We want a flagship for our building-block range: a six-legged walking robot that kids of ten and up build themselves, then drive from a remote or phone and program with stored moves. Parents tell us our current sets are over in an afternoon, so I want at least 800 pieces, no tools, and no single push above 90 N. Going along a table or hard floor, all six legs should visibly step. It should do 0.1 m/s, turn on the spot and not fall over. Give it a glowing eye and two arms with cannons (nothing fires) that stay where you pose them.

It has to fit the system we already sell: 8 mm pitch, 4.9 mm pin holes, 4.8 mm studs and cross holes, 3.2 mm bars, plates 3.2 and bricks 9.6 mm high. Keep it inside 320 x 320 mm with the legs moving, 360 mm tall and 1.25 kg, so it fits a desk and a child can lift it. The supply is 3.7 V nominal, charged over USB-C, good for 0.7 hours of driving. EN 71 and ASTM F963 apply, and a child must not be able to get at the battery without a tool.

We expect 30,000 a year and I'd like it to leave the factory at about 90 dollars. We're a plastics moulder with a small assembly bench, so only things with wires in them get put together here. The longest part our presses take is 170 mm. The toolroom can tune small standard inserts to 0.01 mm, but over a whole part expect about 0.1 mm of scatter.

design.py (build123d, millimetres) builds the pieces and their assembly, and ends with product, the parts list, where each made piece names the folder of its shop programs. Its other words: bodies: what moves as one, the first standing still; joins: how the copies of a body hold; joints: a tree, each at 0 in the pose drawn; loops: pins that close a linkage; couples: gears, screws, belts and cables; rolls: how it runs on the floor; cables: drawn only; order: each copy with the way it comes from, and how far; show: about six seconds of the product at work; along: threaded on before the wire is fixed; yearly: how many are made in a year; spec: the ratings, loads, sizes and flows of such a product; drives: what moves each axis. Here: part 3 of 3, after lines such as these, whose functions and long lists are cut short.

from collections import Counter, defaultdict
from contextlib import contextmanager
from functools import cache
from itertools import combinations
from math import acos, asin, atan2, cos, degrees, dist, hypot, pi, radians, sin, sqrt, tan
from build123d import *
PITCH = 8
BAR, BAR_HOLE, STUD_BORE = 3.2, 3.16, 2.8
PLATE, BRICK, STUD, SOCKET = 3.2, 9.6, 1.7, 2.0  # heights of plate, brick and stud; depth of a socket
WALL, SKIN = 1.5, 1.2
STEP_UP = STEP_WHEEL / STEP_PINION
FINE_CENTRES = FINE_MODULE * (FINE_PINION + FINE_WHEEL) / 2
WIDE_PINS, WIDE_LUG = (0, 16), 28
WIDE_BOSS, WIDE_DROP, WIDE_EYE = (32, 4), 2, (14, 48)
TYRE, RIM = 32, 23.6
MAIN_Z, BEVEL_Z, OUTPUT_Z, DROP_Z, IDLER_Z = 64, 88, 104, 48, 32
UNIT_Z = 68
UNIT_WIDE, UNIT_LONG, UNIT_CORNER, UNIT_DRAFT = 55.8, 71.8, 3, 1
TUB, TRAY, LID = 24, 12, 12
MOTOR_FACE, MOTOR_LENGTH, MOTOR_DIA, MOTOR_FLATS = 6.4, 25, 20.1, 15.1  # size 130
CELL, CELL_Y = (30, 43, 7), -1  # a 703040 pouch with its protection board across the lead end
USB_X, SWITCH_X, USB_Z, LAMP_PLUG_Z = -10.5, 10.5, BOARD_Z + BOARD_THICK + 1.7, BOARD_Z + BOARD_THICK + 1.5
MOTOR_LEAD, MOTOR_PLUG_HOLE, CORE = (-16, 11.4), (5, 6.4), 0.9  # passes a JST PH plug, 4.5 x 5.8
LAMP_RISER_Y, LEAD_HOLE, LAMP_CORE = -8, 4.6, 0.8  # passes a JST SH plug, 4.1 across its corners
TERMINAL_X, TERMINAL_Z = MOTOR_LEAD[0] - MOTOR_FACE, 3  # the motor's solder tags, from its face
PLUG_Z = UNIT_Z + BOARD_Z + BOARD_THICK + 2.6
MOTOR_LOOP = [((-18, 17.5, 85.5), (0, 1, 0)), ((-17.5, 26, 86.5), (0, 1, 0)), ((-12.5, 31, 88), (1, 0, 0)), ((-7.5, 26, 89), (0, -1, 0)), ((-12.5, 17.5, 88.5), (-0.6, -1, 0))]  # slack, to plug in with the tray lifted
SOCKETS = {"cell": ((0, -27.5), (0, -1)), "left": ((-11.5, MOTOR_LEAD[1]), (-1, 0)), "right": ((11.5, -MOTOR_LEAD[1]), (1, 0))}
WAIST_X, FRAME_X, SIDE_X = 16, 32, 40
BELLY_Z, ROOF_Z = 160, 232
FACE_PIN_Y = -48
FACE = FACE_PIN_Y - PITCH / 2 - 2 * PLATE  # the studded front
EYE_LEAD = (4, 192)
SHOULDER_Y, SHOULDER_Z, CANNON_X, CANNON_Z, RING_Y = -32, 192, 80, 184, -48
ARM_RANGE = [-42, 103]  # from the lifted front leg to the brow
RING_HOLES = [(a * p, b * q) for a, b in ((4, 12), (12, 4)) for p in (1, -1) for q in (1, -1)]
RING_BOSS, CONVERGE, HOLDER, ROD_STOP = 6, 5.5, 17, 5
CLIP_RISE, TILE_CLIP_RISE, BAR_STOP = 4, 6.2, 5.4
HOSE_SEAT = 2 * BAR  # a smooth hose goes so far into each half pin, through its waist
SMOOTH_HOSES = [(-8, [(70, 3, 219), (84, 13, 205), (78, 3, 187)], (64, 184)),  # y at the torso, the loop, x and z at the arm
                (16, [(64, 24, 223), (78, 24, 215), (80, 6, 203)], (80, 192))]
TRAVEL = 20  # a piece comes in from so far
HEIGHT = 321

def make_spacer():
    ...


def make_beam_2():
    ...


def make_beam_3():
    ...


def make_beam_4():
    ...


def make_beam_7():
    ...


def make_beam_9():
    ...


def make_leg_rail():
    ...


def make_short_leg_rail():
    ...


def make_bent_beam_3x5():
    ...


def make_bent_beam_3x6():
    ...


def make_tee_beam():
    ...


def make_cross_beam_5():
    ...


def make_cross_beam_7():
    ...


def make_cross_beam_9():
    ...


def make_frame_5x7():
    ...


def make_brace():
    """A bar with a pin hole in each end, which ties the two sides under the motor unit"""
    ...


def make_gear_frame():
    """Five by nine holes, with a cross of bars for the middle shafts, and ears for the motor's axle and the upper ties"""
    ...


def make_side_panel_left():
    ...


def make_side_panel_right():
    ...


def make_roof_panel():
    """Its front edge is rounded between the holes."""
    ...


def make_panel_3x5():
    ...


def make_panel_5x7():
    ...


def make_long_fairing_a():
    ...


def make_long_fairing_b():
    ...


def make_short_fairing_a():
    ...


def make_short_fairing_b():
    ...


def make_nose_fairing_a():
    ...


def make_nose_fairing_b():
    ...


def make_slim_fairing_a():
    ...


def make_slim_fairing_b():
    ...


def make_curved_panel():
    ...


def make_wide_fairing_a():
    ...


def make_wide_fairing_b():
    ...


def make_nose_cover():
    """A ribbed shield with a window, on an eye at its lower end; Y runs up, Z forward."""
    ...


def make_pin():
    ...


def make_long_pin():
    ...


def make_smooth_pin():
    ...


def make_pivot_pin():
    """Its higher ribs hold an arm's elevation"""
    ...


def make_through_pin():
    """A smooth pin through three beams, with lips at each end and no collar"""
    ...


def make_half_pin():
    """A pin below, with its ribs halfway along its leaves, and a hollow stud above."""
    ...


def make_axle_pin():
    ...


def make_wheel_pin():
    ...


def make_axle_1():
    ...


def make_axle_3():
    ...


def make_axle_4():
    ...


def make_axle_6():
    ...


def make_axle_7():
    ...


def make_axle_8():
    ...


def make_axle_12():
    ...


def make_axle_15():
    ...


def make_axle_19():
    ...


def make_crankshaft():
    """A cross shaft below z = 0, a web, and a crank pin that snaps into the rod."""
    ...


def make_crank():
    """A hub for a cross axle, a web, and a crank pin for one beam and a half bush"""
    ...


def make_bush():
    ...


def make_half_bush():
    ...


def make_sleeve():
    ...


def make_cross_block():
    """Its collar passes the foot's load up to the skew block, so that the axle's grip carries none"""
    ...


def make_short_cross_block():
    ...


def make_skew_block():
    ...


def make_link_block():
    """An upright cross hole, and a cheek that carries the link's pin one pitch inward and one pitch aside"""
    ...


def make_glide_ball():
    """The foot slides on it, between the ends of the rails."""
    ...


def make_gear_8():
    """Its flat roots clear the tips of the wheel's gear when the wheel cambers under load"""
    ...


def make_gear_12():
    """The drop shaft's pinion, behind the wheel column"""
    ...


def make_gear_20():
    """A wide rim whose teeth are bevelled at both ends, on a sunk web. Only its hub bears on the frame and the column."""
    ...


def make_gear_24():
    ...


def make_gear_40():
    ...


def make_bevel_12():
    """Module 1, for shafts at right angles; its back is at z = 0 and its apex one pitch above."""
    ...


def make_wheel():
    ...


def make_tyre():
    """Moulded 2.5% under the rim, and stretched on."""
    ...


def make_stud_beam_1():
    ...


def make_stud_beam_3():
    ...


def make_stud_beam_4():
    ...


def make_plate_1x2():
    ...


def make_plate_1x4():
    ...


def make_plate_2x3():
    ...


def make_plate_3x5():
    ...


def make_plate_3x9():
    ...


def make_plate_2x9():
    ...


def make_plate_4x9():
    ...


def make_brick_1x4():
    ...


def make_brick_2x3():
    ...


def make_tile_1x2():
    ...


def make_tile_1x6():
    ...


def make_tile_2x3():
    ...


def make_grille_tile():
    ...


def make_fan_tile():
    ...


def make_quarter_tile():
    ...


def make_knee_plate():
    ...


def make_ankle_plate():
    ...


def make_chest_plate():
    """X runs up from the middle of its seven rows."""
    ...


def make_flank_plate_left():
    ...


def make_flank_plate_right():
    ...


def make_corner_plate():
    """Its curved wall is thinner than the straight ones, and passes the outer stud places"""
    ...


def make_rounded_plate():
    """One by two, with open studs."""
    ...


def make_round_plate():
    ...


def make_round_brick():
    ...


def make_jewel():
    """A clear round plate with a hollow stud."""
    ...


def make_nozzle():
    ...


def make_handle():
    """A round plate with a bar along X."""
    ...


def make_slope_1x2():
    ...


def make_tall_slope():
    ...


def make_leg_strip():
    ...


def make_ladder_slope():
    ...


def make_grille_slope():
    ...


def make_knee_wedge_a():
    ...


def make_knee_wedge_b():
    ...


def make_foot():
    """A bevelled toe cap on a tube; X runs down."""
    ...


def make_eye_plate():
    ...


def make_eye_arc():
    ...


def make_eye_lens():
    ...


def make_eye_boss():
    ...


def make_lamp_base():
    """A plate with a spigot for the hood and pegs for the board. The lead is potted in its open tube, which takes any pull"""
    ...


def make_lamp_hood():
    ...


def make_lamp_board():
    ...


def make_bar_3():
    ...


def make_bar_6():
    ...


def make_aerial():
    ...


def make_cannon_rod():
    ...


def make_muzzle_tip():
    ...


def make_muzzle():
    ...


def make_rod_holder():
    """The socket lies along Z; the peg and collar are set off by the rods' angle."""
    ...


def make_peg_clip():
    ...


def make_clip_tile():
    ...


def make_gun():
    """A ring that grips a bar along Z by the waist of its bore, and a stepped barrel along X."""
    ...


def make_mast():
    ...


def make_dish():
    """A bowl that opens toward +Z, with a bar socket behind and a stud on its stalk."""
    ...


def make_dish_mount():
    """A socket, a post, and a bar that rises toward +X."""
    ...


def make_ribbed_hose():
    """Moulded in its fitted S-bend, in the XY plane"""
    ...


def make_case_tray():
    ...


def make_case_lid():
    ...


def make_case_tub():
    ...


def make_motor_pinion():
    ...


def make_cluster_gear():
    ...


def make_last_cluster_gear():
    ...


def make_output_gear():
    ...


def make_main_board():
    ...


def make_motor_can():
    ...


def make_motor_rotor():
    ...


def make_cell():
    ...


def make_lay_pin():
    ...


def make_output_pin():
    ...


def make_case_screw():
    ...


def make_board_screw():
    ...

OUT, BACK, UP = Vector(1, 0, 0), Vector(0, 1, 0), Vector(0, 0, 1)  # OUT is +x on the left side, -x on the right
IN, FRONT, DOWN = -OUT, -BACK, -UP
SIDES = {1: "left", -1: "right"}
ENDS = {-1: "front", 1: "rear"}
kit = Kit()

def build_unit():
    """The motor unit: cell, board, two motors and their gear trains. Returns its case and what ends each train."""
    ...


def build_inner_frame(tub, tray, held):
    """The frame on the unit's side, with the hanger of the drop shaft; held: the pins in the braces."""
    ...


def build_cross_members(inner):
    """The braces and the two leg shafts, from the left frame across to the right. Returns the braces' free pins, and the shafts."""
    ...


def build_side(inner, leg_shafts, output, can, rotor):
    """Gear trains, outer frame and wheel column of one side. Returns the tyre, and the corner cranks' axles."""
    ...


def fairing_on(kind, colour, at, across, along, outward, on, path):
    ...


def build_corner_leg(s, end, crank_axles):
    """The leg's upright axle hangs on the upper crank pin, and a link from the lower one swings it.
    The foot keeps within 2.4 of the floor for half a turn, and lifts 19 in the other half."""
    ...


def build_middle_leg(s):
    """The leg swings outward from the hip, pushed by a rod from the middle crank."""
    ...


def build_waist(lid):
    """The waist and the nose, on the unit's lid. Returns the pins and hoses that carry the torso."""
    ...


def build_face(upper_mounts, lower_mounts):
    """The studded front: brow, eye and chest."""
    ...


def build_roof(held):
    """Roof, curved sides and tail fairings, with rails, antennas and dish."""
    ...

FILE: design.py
def build_torso(carried):
    """The torso's frame and skin. Returns the beams that carry the shoulders."""
    frames, upper_mounts, lower_mounts, shoulders = {}, [], [], {}
    ribs = [kit.put("Beam 9 white", (0, y, BELLY_Z), OUT, UP, [carried[k + 1], carried[k + 5]] + carried[::4] * (y == 0)) for k, y in enumerate((-32, -16, 0))]
    for s in SIDES:
        with kit.within(side=s):
            held = [pin_ for rib, y in zip(ribs, (-32, -16)) for pin_ in kit.pins("Pin black", rib, [(FRAME_X, y, BELLY_Z)], UP)]
            frames[s] = kit.put("Frame 5x7 grey", (FRAME_X, -24, 192), UP, OUT, held, [TRAVEL * UP])
    floor = kit.put("Panel 5x7 white", (0, 16, BELLY_Z + PITCH), OUT, DOWN, kit.pins("Pin black", ribs[2], [(x, 0, BELLY_Z) for x in (-8, 8)], UP), [TRAVEL * UP])
    across = lambda y, z, way: [pin_ for s in SIDES for pin_ in kit.pins("Pin black", frames[s], [(s * FRAME_X, y, z)], way)]
    ties = [kit.put("Beam 9 white", (0, y, 224), OUT, UP, across(y, 216, UP)) for y in (-32, -16)]
    held = []
    for z in (176, 192, 208):
        rib = kit.put("Beam 9 white", (0, 0, z), OUT, BACK, across(-8, z, BACK))
        held += kit.pins("Pin black", rib, [(x, 0, z) for x in (-24, 24)], BACK)
    kit.put("Panel 5x7 white", (0, 8, 192), OUT, BACK, held)
    held = kit.pins("Pin black", floor, [(x, 32, BELLY_Z + PITCH) for x in (-24, 24)], UP)
    with kit.group("tail", TRAVEL * UP):
        rib = kit.put("Beam 7 white", (0, 32, 176), OUT, UP, held)
        kit.put("Panel 5x7 white", (0, 32, 200), OUT, BACK, kit.pins("Pin black", rib, [(x, 32, 176) for x in (-16, 0, 16)], UP), [TRAVEL * UP])
    for s, frame in frames.items():
        with kit.within(side=s):
            held = kit.pins("Pin black", frame, [(FRAME_X, y, 184) for y in (-40, -8)], OUT)
            with kit.group("sill", TRAVEL * OUT):
                mount = kit.put("Stud beam 4 white", (FRAME_X, FACE_PIN_Y, 184), UP, FRONT)
                kit.put("Beam 9 white", (SIDE_X, -24, 184), BACK, OUT, held + kit.pins("Pin blue", mount, [(FRAME_X, FACE_PIN_Y, 184)], OUT))
                shoulders[s] = kit.put("Beam 7 white", (SIDE_X, -24, SHOULDER_Z), BACK, OUT, kit.pins("Pin black", mount, [(FRAME_X, FACE_PIN_Y, SHOULDER_Z)], OUT))
            lower_mounts.append(mount)
            held = kit.pins("Pin blue", frame, [(FRAME_X, -40, 200)], OUT) + kit.pins("Pin black", frame, [(FRAME_X, -8, 200)], OUT)
            with kit.group("side panel", TRAVEL * OUT):
                side = kit.put(f"Side panel {SIDES[s]} white", (SIDE_X, -12, 208), BACK, OUT, held)
                upper_mounts.append(kit.put("Stud beam 3 white", (FRAME_X, FACE_PIN_Y, 216), UP, FRONT, kit.pins("Pin black", side, [(SIDE_X, FACE_PIN_Y, z) for z in (208, 216)], IN), [TRAVEL * IN]))
                kit.put("Handle gold", (SIDE_X + 4, -40, 216), BACK, OUT, kit.pins("Half pin grey", side, [(SIDE_X, -40, 216)], OUT))
                kit.pins("Half pin grey", side, [(SIDE_X, hose[0], 216) for hose in SMOOTH_HOSES], OUT)
                fairing_on("Short", "white", (SIDE_X, 28, 216), DOWN, BACK, OUT, kit.pins("Pin blue", side, [(SIDE_X, 24, 216)], BACK), [TRAVEL * BACK])
                stack = kit.pins("Half pin grey", side, [(SIDE_X, FACE_PIN_Y, 200)], FRONT)
                for k in (0, 1):
                    stack = kit.put("Round plate black", (SIDE_X, FACE + (2 - k) * PLATE, 200), UP, FRONT, stack)
                kit.put("Handle black", (SIDE_X, FACE, 200), DOWN, FRONT, stack)
    build_face(upper_mounts, lower_mounts)
    build_roof(kit.pins("Pin black", ties[0], [(x, -32, 224) for x in (-16, 16)], UP) + kit.pins("Pin black", ties[1], [(0, -16, 224)], UP))
    return shoulders


def build_arm(shoulder):
    """An arm that is set by hand on a friction pin, and its cannon, which turns all round."""
    name, mid_x, outer_x = SIDES[kit.side], CANNON_X - PITCH, CANNON_X + 16
    pivot = kit.pins("Pivot pin black", shoulder, [(SIDE_X, SHOULDER_Y, SHOULDER_Z)], OUT, join="snap")[0]
    with kit.group(f"{name} arm", 40 * OUT), kit.within(body=f"{name} arm"):
        frame = kit.put("Frame 5x7 white", (mid_x, SHOULDER_Y, CANNON_Z), OUT, FRONT)
        held = kit.pins("Long pin blue", frame, [(mid_x + x, SHOULDER_Y, 200) for x in (-16, 0, 16)], DOWN, [8 * DOWN, TRAVEL * FRONT])
        rungs = {z: kit.put("Cross beam 5 white", (mid_x, SHOULDER_Y, z), OUT, UP, held, [(z - 176) * DOWN, TRAVEL * FRONT]) for z in (SHOULDER_Z, CANNON_Z)}
        for *_, (x, z) in SMOOTH_HOSES:
            kit.pins("Half pin grey", rungs[z], [(x, SHOULDER_Y, z)], BACK)
        held = kit.pins("Pin black", frame, [(outer_x, SHOULDER_Y, 200 - x) for x in WIDE_PINS], BACK)
        cover = fairing_on("Wide", "white", (outer_x, SHOULDER_Y + 4, 200), DOWN, BACK, OUT, held, [TRAVEL * BACK])
        kit.put("Axle 1 black", (outer_x, SHOULDER_Y + 4 + WIDE_EYE[1], 200 - WIDE_EYE[0]), UP, OUT, cover)
        with kit.group("guns", TRAVEL * OUT):
            bar_x = outer_x + PITCH / 2 + CLIP_RISE
            bar_ = kit.put("Bar 3 silver", (bar_x, SHOULDER_Y, CANNON_Z - 12), OUT, UP)
            for way in (UP, DOWN):
                kit.put("Gun silver", Vector(bar_x, SHOULDER_Y, CANNON_Z) + 3.5 * way, BACK, way, bar_)
                kit.put("Peg clip silver", Vector(outer_x + PITCH / 2, SHOULDER_Y, CANNON_Z) + PITCH * way, BACK, OUT, [bar_, frame], [TRAVEL * way])
        with kit.within(body=f"{name} cannon"):
            on_axis = lambda piece, y, on=(), path=None: kit.put(piece, (CANNON_X, y, CANNON_Z), OUT, FRONT, on, path)
            with kit.group("cannon", 30 * FRONT):
                axle_ = on_axis("Axle 12 black", -64)
                barrel = (("Bush white", -40), ("Gear 40 white", RING_Y), ("Sleeve black", -60), ("Sleeve black", -76), ("Bush black", -88), ("Sleeve silver", -100), ("Muzzle gold", -108))
                _, ring, *_, muzzle = [on_axis(piece, y, axle_, [(y + 130) * FRONT]) for piece, y in barrel]
                on_axis("Muzzle tip clear", -119, muzzle)
                for x, z in RING_HOLES:
                    radial = Vector(x, 0, z).normalized()
                    aim, across = FRONT * cos(radians(CONVERGE)) - radial * sin(radians(CONVERGE)), radial * cos(radians(CONVERGE)) + FRONT * sin(radians(CONVERGE))
                    at = Vector(CANNON_X + x, RING_Y - RING_BOSS / 2, CANNON_Z + z)
                    holder = kit.put("Rod holder black", at, across, aim, ring, [80 * FRONT])
                    kit.put("Cannon rod clear", at + (HOLDER - ROD_STOP) * aim, across, aim, holder, [6 * aim, 30 * radial])
            on_axis("Bush white", -24, axle_, [TRAVEL * BACK])
    kit.hinge(f"{name} arm", "chassis", (SIDE_X + PITCH, SHOULDER_Y, SHOULDER_Z), IN, range=ARM_RANGE, holds_by=[pivot, frame])
    kit.hinge(f"{name} cannon", f"{name} arm", (CANNON_X, SHOULDER_Y, CANNON_Z), FRONT)


def build_robot():
    """All steps in order. Returns the tyres."""
    tub, tray, lid, outputs = build_unit()
    inner = {1: build_inner_frame(tub, tray, [])}
    held, leg_shafts = build_cross_members(inner[1])
    with kit.within(side=-1):
        inner[-1] = build_inner_frame(tub, tray, held)
    tyres, crank_axles = {}, {}
    for s in SIDES:
        with kit.within(side=s):
            tyres[s], crank_axles[s] = build_side(inner[s], leg_shafts, *outputs[s])
    for s in SIDES:
        build_middle_leg(s)
        for end in ENDS:
            build_corner_leg(s, end, crank_axles[s][end])
    for s, shoulder in build_torso(build_waist(lid)).items():
        with kit.within(side=s):
            build_arm(shoulder)
    return tyres


tyres = build_robot()


# ======== The kit's contents

FINISHES = {"white": "white plastic", "black": "black plastic", "dark": "#3c3f45 plastic", "grey": "#9a9ca3 plastic", "blue": "#1763a8 plastic", "tan": "#d6c096 plastic",
            "natural": "#eeeadf plastic", "clear": "#2fa8f0 clear", "gold": "gold", "silver": "chrome"}
MATERIALS = {"PA6": ("gear_8", "gear_12", "cluster", "pinion"), "acetal (POM)": ("pin", "axle", "crank", "ball", "gear_20", "gear_24", "gear_40", "bevel", "output_gear"),
             "PC": ("jewel", "strip", "eye_plate", "eye_lens", "eye_boss", "hood", "cannon_rod", "muzzle_tip"), "rubber NR": ("tyre",), "TPE": ("hose",)}
PLATED = ("gold", "silver")  # both are vacuum metallised, the gold under a tinted lacquer
SPRINGY = ("smooth_pin", "through_pin", "pivot_pin", "axle_pin", "wheel_pin", "crankshaft")  # their slit ends spring through the holes that they turn in
MOTOR = "brushed DC motor size 130, winding 18100, 3 V 0.56 A, 9700 rpm, with knurled shaft and suppression capacitor"
OTHER_PIECES = {
    "Main board": {"folder": "main_board", "material": "FR4", "finish": "green"},
    "Lamp board": {"folder": "lamp_board", "material": "FR4", "finish": "white"},
    "Motor can": {"bought": MOTOR, "material": "steel", "finish": "zinc steel", "grams": 12},
    "Motor rotor": {"bought": MOTOR, "material": "steel", "finish": "steel", "grams": 5},
    "Cell": {"bought": "lithium-polymer cell 703040, 3.7 V 850 mAh, with protection circuit and thermistor", "material": "aluminium", "finish": "aluminium", "grams": 17},  # a foil pouch
    "Lay pin": {"bought": "ISO2338 2x20"},
    "Output pin": {"bought": "ISO2338 2x16"},
    "Case screw": {"bought": "TAPPING 2.2x22"},
    "Board screw": {"bought": "TAPPING 2.2x6.5"},
}


def material_of(folder):
    return next((material for material, kinds in MATERIALS.items() if any(kind in folder for kind in kinds)), "ABS")


def moulded(name):
    """A moulded piece is named by its shape and its colour; all colours of a shape share one mould, and the plated ones have a process of their own."""
    shape, _, colour = name.rpartition(" ")
    folder = (name if colour in PLATED else shape).lower().replace(" ", "_")
    return {"folder": folder, "material": material_of(folder), "finish": FINISHES[colour], **({"flexible": True} if folder in SPRINGY else {})}


def copies(name, piece):
    return [place * piece for place in kit.places[name]]


if __name__ == "__main__":
    axle_3_shape = make_axle_3()
    beam_3_shape = make_beam_3()
    beam_9_shape = make_beam_9()
    bush_shape = make_bush()
    clip_tile_shape = make_clip_tile()
    cross_beam_5_shape = make_cross_beam_5()
    frame_5x7_shape = make_frame_5x7()
    grille_tile_shape = make_grille_tile()
    handle_shape = make_handle()
    long_pin_shape = make_long_pin()
    nozzle_shape = make_nozzle()
    panel_5x7_shape = make_panel_5x7()
    peg_clip_shape = make_peg_clip()
    pin_shape = make_pin()
    plate_1x2_shape = make_plate_1x2()
    round_brick_shape = make_round_brick()
    round_plate_shape = make_round_plate()
    sleeve_shape = make_sleeve()
    spacer_shape = make_spacer()
    stud_beam_3_shape = make_stud_beam_3()
    tile_1x2_shape = make_tile_1x2()
    assembly = Compound(children=[
        *copies("Aerial white", make_aerial()),  # Aerial white
        *copies("Ankle plate black", make_ankle_plate()),  # Ankle plate black
        *copies("Axle 1 black", make_axle_1()),  # Axle 1 black
        *copies("Axle 12 black", make_axle_12()),  # Axle 12 black
        *copies("Axle 15 black", make_axle_15()),  # Axle 15 black
        *copies("Axle 19 black", make_axle_19()),  # Axle 19 black
        *copies("Axle 3 black", axle_3_shape),  # Axle 3 black
        *copies("Axle 3 grey", axle_3_shape),  # Axle 3 grey
        *copies("Axle 4 black", make_axle_4()),  # Axle 4 black
        *copies("Axle 6 black", make_axle_6()),  # Axle 6 black
        *copies("Axle 7 black", make_axle_7()),  # Axle 7 black
        *copies("Axle 8 black", make_axle_8()),  # Axle 8 black
        *copies("Axle pin tan", make_axle_pin()),  # Axle pin tan
        *copies("Bar 3 silver", make_bar_3()),  # Bar 3 silver
        *copies("Bar 6 dark", make_bar_6()),  # Bar 6 dark
        *copies("Beam 2 white", make_beam_2()),  # Beam 2 white
        *copies("Beam 3 black", beam_3_shape),  # Beam 3 black
        *copies("Beam 3 white", beam_3_shape),  # Beam 3 white
        *copies("Beam 4 white", make_beam_4()),  # Beam 4 white
        *copies("Beam 7 white", make_beam_7()),  # Beam 7 white
        *copies("Beam 9 black", beam_9_shape),  # Beam 9 black
        *copies("Beam 9 white", beam_9_shape),  # Beam 9 white
        *copies("Bent beam 3x5 black", make_bent_beam_3x5()),  # Bent beam 3x5 black
        *copies("Bent beam 3x6 white", make_bent_beam_3x6()),  # Bent beam 3x6 white
        *copies("Bevel 12 tan", make_bevel_12()),  # Bevel 12 tan
        *copies("Board screw", make_board_screw()),  # Board screw
        *copies("Brace black", make_brace()),  # Brace black
        *copies("Brick 1x4 white", make_brick_1x4()),  # Brick 1x4 white
        *copies("Brick 2x3 white", make_brick_2x3()),  # Brick 2x3 white
        *copies("Bush black", bush_shape),  # Bush black
        *copies("Bush white", bush_shape),  # Bush white
        *copies("Cannon rod clear", make_cannon_rod()),  # Cannon rod clear
        *copies("Case lid dark", make_case_lid()),  # Case lid dark
        *copies("Case screw", make_case_screw()),  # Case screw
        *copies("Case tray dark", make_case_tray()),  # Case tray dark
        *copies("Case tub dark", make_case_tub()),  # Case tub dark
        *copies("Cell", make_cell()),  # Cell
        *copies("Chest plate white", make_chest_plate()),  # Chest plate white
        *copies("Clip tile silver", clip_tile_shape),  # Clip tile silver
        *copies("Clip tile white", clip_tile_shape),  # Clip tile white
        *copies("Cluster gear natural", make_cluster_gear()),  # Cluster gear natural
        *copies("Corner plate white", make_corner_plate()),  # Corner plate white
        *copies("Crank grey", make_crank()),  # Crank grey
        *copies("Crankshaft blue", make_crankshaft()),  # Crankshaft blue
        *copies("Cross beam 5 black", cross_beam_5_shape),  # Cross beam 5 black
        *copies("Cross beam 5 white", cross_beam_5_shape),  # Cross beam 5 white
        *copies("Cross beam 7 white", make_cross_beam_7()),  # Cross beam 7 white
        *copies("Cross beam 9 black", make_cross_beam_9()),  # Cross beam 9 black
        *copies("Cross block black", make_cross_block()),  # Cross block black
        *copies("Curved panel white", make_curved_panel()),  # Curved panel white
        *copies("Dish mount white", make_dish_mount()),  # Dish mount white
        *copies("Dish silver", make_dish()),  # Dish silver
        *copies("Eye arc silver", make_eye_arc()),  # Eye arc silver
        *copies("Eye boss clear", make_eye_boss()),  # Eye boss clear
        *copies("Eye lens clear", make_eye_lens()),  # Eye lens clear
        *copies("Eye plate clear", make_eye_plate()),  # Eye plate clear
        *copies("Fan tile silver", make_fan_tile()),  # Fan tile silver
        *copies("Flank plate left white", make_flank_plate_left()),  # Flank plate left white
        *copies("Flank plate right white", make_flank_plate_right()),  # Flank plate right white
        *copies("Foot white", make_foot()),  # Foot white
        *copies("Frame 5x7 grey", frame_5x7_shape),  # Frame 5x7 grey
        *copies("Frame 5x7 white", frame_5x7_shape),  # Frame 5x7 white
        *copies("Gear 12 black", make_gear_12()),  # Gear 12 black
        *copies("Gear 20 natural", make_gear_20()),  # Gear 20 natural
        *copies("Gear 24 grey", make_gear_24()),  # Gear 24 grey
        *copies("Gear 40 white", make_gear_40()),  # Gear 40 white
        *copies("Gear 8 black", make_gear_8()),  # Gear 8 black
        *copies("Gear frame black", make_gear_frame()),  # Gear frame black
        *copies("Glide ball black", make_glide_ball()),  # Glide ball black
        *copies("Grille slope black", make_grille_slope()),  # Grille slope black
        *copies("Grille tile black", grille_tile_shape),  # Grille tile black
        *copies("Grille tile gold", grille_tile_shape),  # Grille tile gold
        *copies("Grille tile grey", grille_tile_shape),  # Grille tile grey
        *copies("Grille tile white", grille_tile_shape),  # Grille tile white
        *copies("Gun silver", make_gun()),  # Gun silver
        *copies("Half bush grey", make_half_bush()),  # Half bush grey
        *copies("Half pin grey", make_half_pin()),  # Half pin grey
        *copies("Handle black", handle_shape),  # Handle black
        *copies("Handle dark", handle_shape),  # Handle dark
        *copies("Handle gold", handle_shape),  # Handle gold
        *copies("Handle silver", handle_shape),  # Handle silver
        *copies("Jewel clear", make_jewel()),  # Jewel clear
        *copies("Knee plate white", make_knee_plate()),  # Knee plate white
        *copies("Knee wedge A black", make_knee_wedge_a()),  # Knee wedge A black
        *copies("Knee wedge B black", make_knee_wedge_b()),  # Knee wedge B black
        *copies("Ladder slope dark", make_ladder_slope()),  # Ladder slope dark
        *copies("Lamp base white", make_lamp_base()),  # Lamp base white
        *copies("Lamp board", make_lamp_board()),  # Lamp board
        *copies("Lamp hood clear", make_lamp_hood()),  # Lamp hood clear
        *copies("Last cluster gear natural", make_last_cluster_gear()),  # Last cluster gear natural
        *copies("Lay pin", make_lay_pin()),  # Lay pin
        *copies("Leg rail white", make_leg_rail()),  # Leg rail white
        *copies("Leg strip clear", make_leg_strip()),  # Leg strip clear
        *copies("Link block black", make_link_block()),  # Link block black
        *copies("Long fairing A white", make_long_fairing_a()),  # Long fairing A white
        *copies("Long fairing B white", make_long_fairing_b()),  # Long fairing B white
        *copies("Long pin black", long_pin_shape),  # Long pin black
        *copies("Long pin blue", long_pin_shape),  # Long pin blue
        *copies("Main board", make_main_board()),  # Main board
        *copies("Mast gold", make_mast()),  # Mast gold
        *copies("Motor can", make_motor_can()),  # Motor can
        *copies("Motor pinion natural", make_motor_pinion()),  # Motor pinion natural
        *copies("Motor rotor", make_motor_rotor()),  # Motor rotor
        *copies("Muzzle gold", make_muzzle()),  # Muzzle gold
        *copies("Muzzle tip clear", make_muzzle_tip()),  # Muzzle tip clear
        *copies("Nose cover silver", make_nose_cover()),  # Nose cover silver
        *copies("Nose fairing A silver", make_nose_fairing_a()),  # Nose fairing A silver
        *copies("Nose fairing B silver", make_nose_fairing_b()),  # Nose fairing B silver
        *copies("Nozzle dark", nozzle_shape),  # Nozzle dark
        *copies("Nozzle gold", nozzle_shape),  # Nozzle gold
        *copies("Output gear natural", make_output_gear()),  # Output gear natural
        *copies("Output pin", make_output_pin()),  # Output pin
        *copies("Panel 3x5 dark", make_panel_3x5()),  # Panel 3x5 dark
        *copies("Panel 5x7 dark", panel_5x7_shape),  # Panel 5x7 dark
        *copies("Panel 5x7 white", panel_5x7_shape),  # Panel 5x7 white
        *copies("Peg clip black", peg_clip_shape),  # Peg clip black
        *copies("Peg clip silver", peg_clip_shape),  # Peg clip silver
        *copies("Pin black", pin_shape),  # Pin black
        *copies("Pin blue", pin_shape),  # Pin blue
        *copies("Pivot pin black", make_pivot_pin()),  # Pivot pin black
        *copies("Plate 1x2 black", plate_1x2_shape),  # Plate 1x2 black
        *copies("Plate 1x2 white", plate_1x2_shape),  # Plate 1x2 white
        *copies("Plate 1x4 black", make_plate_1x4()),  # Plate 1x4 black
        *copies("Plate 2x3 grey", make_plate_2x3()),  # Plate 2x3 grey
        *copies("Plate 2x9 black", make_plate_2x9()),  # Plate 2x9 black
        *copies("Plate 3x5 white", make_plate_3x5()),  # Plate 3x5 white
        *copies("Plate 3x9 white", make_plate_3x9()),  # Plate 3x9 white
        *copies("Plate 4x9 black", make_plate_4x9()),  # Plate 4x9 black
        *copies("Quarter tile white", make_quarter_tile()),  # Quarter tile white
        *copies("Ribbed hose dark", make_ribbed_hose()),  # Ribbed hose dark
        *copies("Rod holder black", make_rod_holder()),  # Rod holder black
        *copies("Roof panel white", make_roof_panel()),  # Roof panel white
        *copies("Round brick black", round_brick_shape),  # Round brick black
        *copies("Round brick white", round_brick_shape),  # Round brick white
        *copies("Round plate black", round_plate_shape),  # Round plate black
        *copies("Round plate gold", round_plate_shape),  # Round plate gold
        *copies("Round plate silver", round_plate_shape),  # Round plate silver
        *copies("Rounded plate white", make_rounded_plate()),  # Rounded plate white
        *copies("Short cross block black", make_short_cross_block()),  # Short cross block black
        *copies("Short fairing A white", make_short_fairing_a()),  # Short fairing A white
        *copies("Short fairing B white", make_short_fairing_b()),  # Short fairing B white
        *copies("Short leg rail black", make_short_leg_rail()),  # Short leg rail black
        *copies("Side panel left white", make_side_panel_left()),  # Side panel left white
        *copies("Side panel right white", make_side_panel_right()),  # Side panel right white
        *copies("Skew block black", make_skew_block()),  # Skew block black
        *copies("Sleeve black", sleeve_shape),  # Sleeve black
        *copies("Sleeve silver", sleeve_shape),  # Sleeve silver
        *copies("Slim fairing A black", make_slim_fairing_a()),  # Slim fairing A black
        *copies("Slim fairing B black", make_slim_fairing_b()),  # Slim fairing B black
        *copies("Slope 1x2 white", make_slope_1x2()),  # Slope 1x2 white
        *copies("Smooth pin grey", make_smooth_pin()),  # Smooth pin grey
        *copies("Spacer black", spacer_shape),  # Spacer black
        *copies("Spacer dark", spacer_shape),  # Spacer dark
        *copies("Spacer white", spacer_shape),  # Spacer white
        *copies("Stud beam 1 white", make_stud_beam_1()),  # Stud beam 1 white
        *copies("Stud beam 3 black", stud_beam_3_shape),  # Stud beam 3 black
        *copies("Stud beam 3 white", stud_beam_3_shape),  # Stud beam 3 white
        *copies("Stud beam 4 white", make_stud_beam_4()),  # Stud beam 4 white
        *copies("Tall slope white", make_tall_slope()),  # Tall slope white
        *copies("Tee beam black", make_tee_beam()),  # Tee beam black
        *copies("Through pin grey", make_through_pin()),  # Through pin grey
        *copies("Tile 1x2 grey", tile_1x2_shape),  # Tile 1x2 grey
        *copies("Tile 1x2 white", tile_1x2_shape),  # Tile 1x2 white
        *copies("Tile 1x6 dark", make_tile_1x6()),  # Tile 1x6 dark
        *copies("Tile 2x3 white", make_tile_2x3()),  # Tile 2x3 white
        *copies("Tyre black", make_tyre()),  # Tyre black
        *copies("Wheel pin tan", make_wheel_pin()),  # Wheel pin tan
        *copies("Wheel white", make_wheel()),  # Wheel white
        *copies("Wide fairing A white", make_wide_fairing_a()),  # Wide fairing A white
        *copies("Wide fairing B white", make_wide_fairing_b()),  # Wide fairing B white
    ])


def lead(diameter, finish, *points):
    """Points are (place, direction), on the chassis unless a body follows."""
    return {"d": diameter, "finish": finish, "through": [[p[2] if len(p) > 2 else "chassis", list(kit.point(p[0])), list(kit.way(p[1]))] for p in points]}


def socket(name, offset):
    """Where one core leaves its plug on the main board, and the way it runs."""
    at, way = (Vector(v) for v in SOCKETS[name])
    return at + offset * UP.cross(way) + PLUG_Z * UP, way

# Supply rails
#   5 V, 0.3 A: USB-C socket J1 to the charger U1, which charges the cell at 0.25 A, watches its thermistor and lights the red D1
#   3.7 V, 1.1 A running and 1.9 A for a second with both motors stalled: cell, three-core lead to the socket BT1 (2 A), fuse F1 (holds 1.5 A),
#     then Q1 and Q3, which the slide switch SW1 turns off to stop both drives
#   3.3 V, 0.1 A: regulator U2 to the radio controller U3, which reads the cell's voltage and lights the blue D2
# Loads
#   left and right motor, pulsed to 3 V, 0.56 A: one bridge each of U4 (4 A at peak), which chops at 1.25 A; two cores from J3 and J4.
#     U3 reads each motor's current and turns it off after 1 s of stall; a PTC in each lead (F2, F3) holds 0.75 A, and 0.62 A in the warm case
#   eye lamp, 30 mA: transistor Q2, two cores from J5 in the unit's rear wall, over its lid and up through the waist to the lamp board.
#     Red runs from J5.1 (VM) to W1 (plus), black from J5.2 to W2; the pair makes half a turn in the waist
cables = []
for aside, colour in ((-2, "red"), (0, "black"), (2, "white")):
    cell_z = UNIT_Z + WALL + CELL[2] - 1
    cables.append(lead(CORE, f"{colour} plastic", socket("cell", aside), ((aside, -32, 80), DOWN), ((aside, SOCKETS["cell"][0][1], cell_z), BACK), ((aside, CELL_Y - CELL[1] / 2, cell_z), BACK)))
for aside, colour in ((-1, "red"), (1, "black")):
    x, rear, over = -aside / 2, UNIT_LONG / 2, UNIT_Z + TUB + TRAY + LID + 3
    eye = Vector(EYE_LEAD[0] + aside, FACE - BRICK - PLATE, EYE_LEAD[1])
    cables.append(lead(LAMP_CORE, f"{colour} plastic", ((x, rear - 2, UNIT_Z + LAMP_PLUG_Z), BACK), ((x, rear + 1, UNIT_Z + LAMP_PLUG_Z), BACK), ((x, rear + 6, UNIT_Z + LAMP_PLUG_Z + 5), UP),
                       ((x, rear + 6, over - 7), UP), ((x, rear - 1, over), FRONT), ((x, 0, over), FRONT), ((x, LAMP_RISER_Y, over + 8), UP),
                       ((0, LAMP_RISER_Y + aside, BELLY_Z - 2 * PITCH), UP), ((-x, LAMP_RISER_Y, BELLY_Z + PITCH), UP),
                       ((eye.X, FACE_PIN_Y + PITCH, eye.Z), FRONT), (eye, FRONT)))
    for s, name in SIDES.items():
        x, y = MOTOR_LEAD[0], MOTOR_LEAD[1] - aside
        tag = Vector(x, 2 * FINE_CENTRES - MOTOR_FLATS / 2 - 1, OUTPUT_Z + aside * TERMINAL_Z)
        turn = lambda p: (s * p.X, s * p.Y, p.Z)
        slack = [(turn(Vector(at) - aside * UP / 2), turn(Vector(way))) for at, way in MOTOR_LOOP]
        cables.append(lead(CORE, f"{colour} plastic", socket(name, aside), *slack, (turn(Vector(x, y, UNIT_Z + TUB + WALL)), UP), (turn(tag), turn(Vector(0, 0.3, 1)))))
for s, name in SIDES.items():  # the smooth hoses, which carry nothing
    for y, loop, (x, z) in SMOOTH_HOSES:
        spots = [Vector(p) for p in ((SIDE_X + PITCH / 2 + STUD, y, 216), *loop, (x, SHOULDER_Y + PITCH / 2 + STUD, z))]
        bends = [(b, (b - a).normalized() + (c - b).normalized()) for a, b, c in zip(spots, spots[1:], spots[2:])]
        with kit.within(side=s):
            cables.append(lead(BAR, "black rubber", (spots[0] + HOSE_SEAT * IN, OUT), (spots[0], OUT), *bends,
                               *[(spots[-1] + depth * FRONT, FRONT, f"{name} arm") for depth in (0, HOSE_SEAT)]))

product = {
    "name": "Programmable building-block hexapod",
    "yearly": 30000,
    "pieces": {name: OTHER_PIECES.get(name) or moulded(name) for name in kit.places},
    "bodies": kit.bodies,
    "joins": kit.joins,
    "joints": kit.joints,
    "loops": kit.loops,
    "couples": kit.couples,
    "drives": kit.drives,
    "rolls": {"along": [0, -1, 0], "wheels": [[f"{name} wheel", tyres[s]] for s, name in SIDES.items()]},
    "cables": cables,
    "order": kit.groups + kit.steps,
    "show": [{"light": True, "seconds": 0.5},
             {"move": {"roll": 2 * STEP_UP * pi * TYRE}, "seconds": 3, "steady": True},
             {"move": {"left arm": 40, "right arm": 40}, "seconds": 1},
             {"move": {"left cannon": 360, "right cannon": -360}, "seconds": 1.2},
             {"move": {"left arm": 0, "right arm": 0}, "seconds": 0.8}],
    "spec": {"grams": 1100, "size": [237, 229, HEIGHT], "volts": 3.7, "run_hours": 0.7},
}
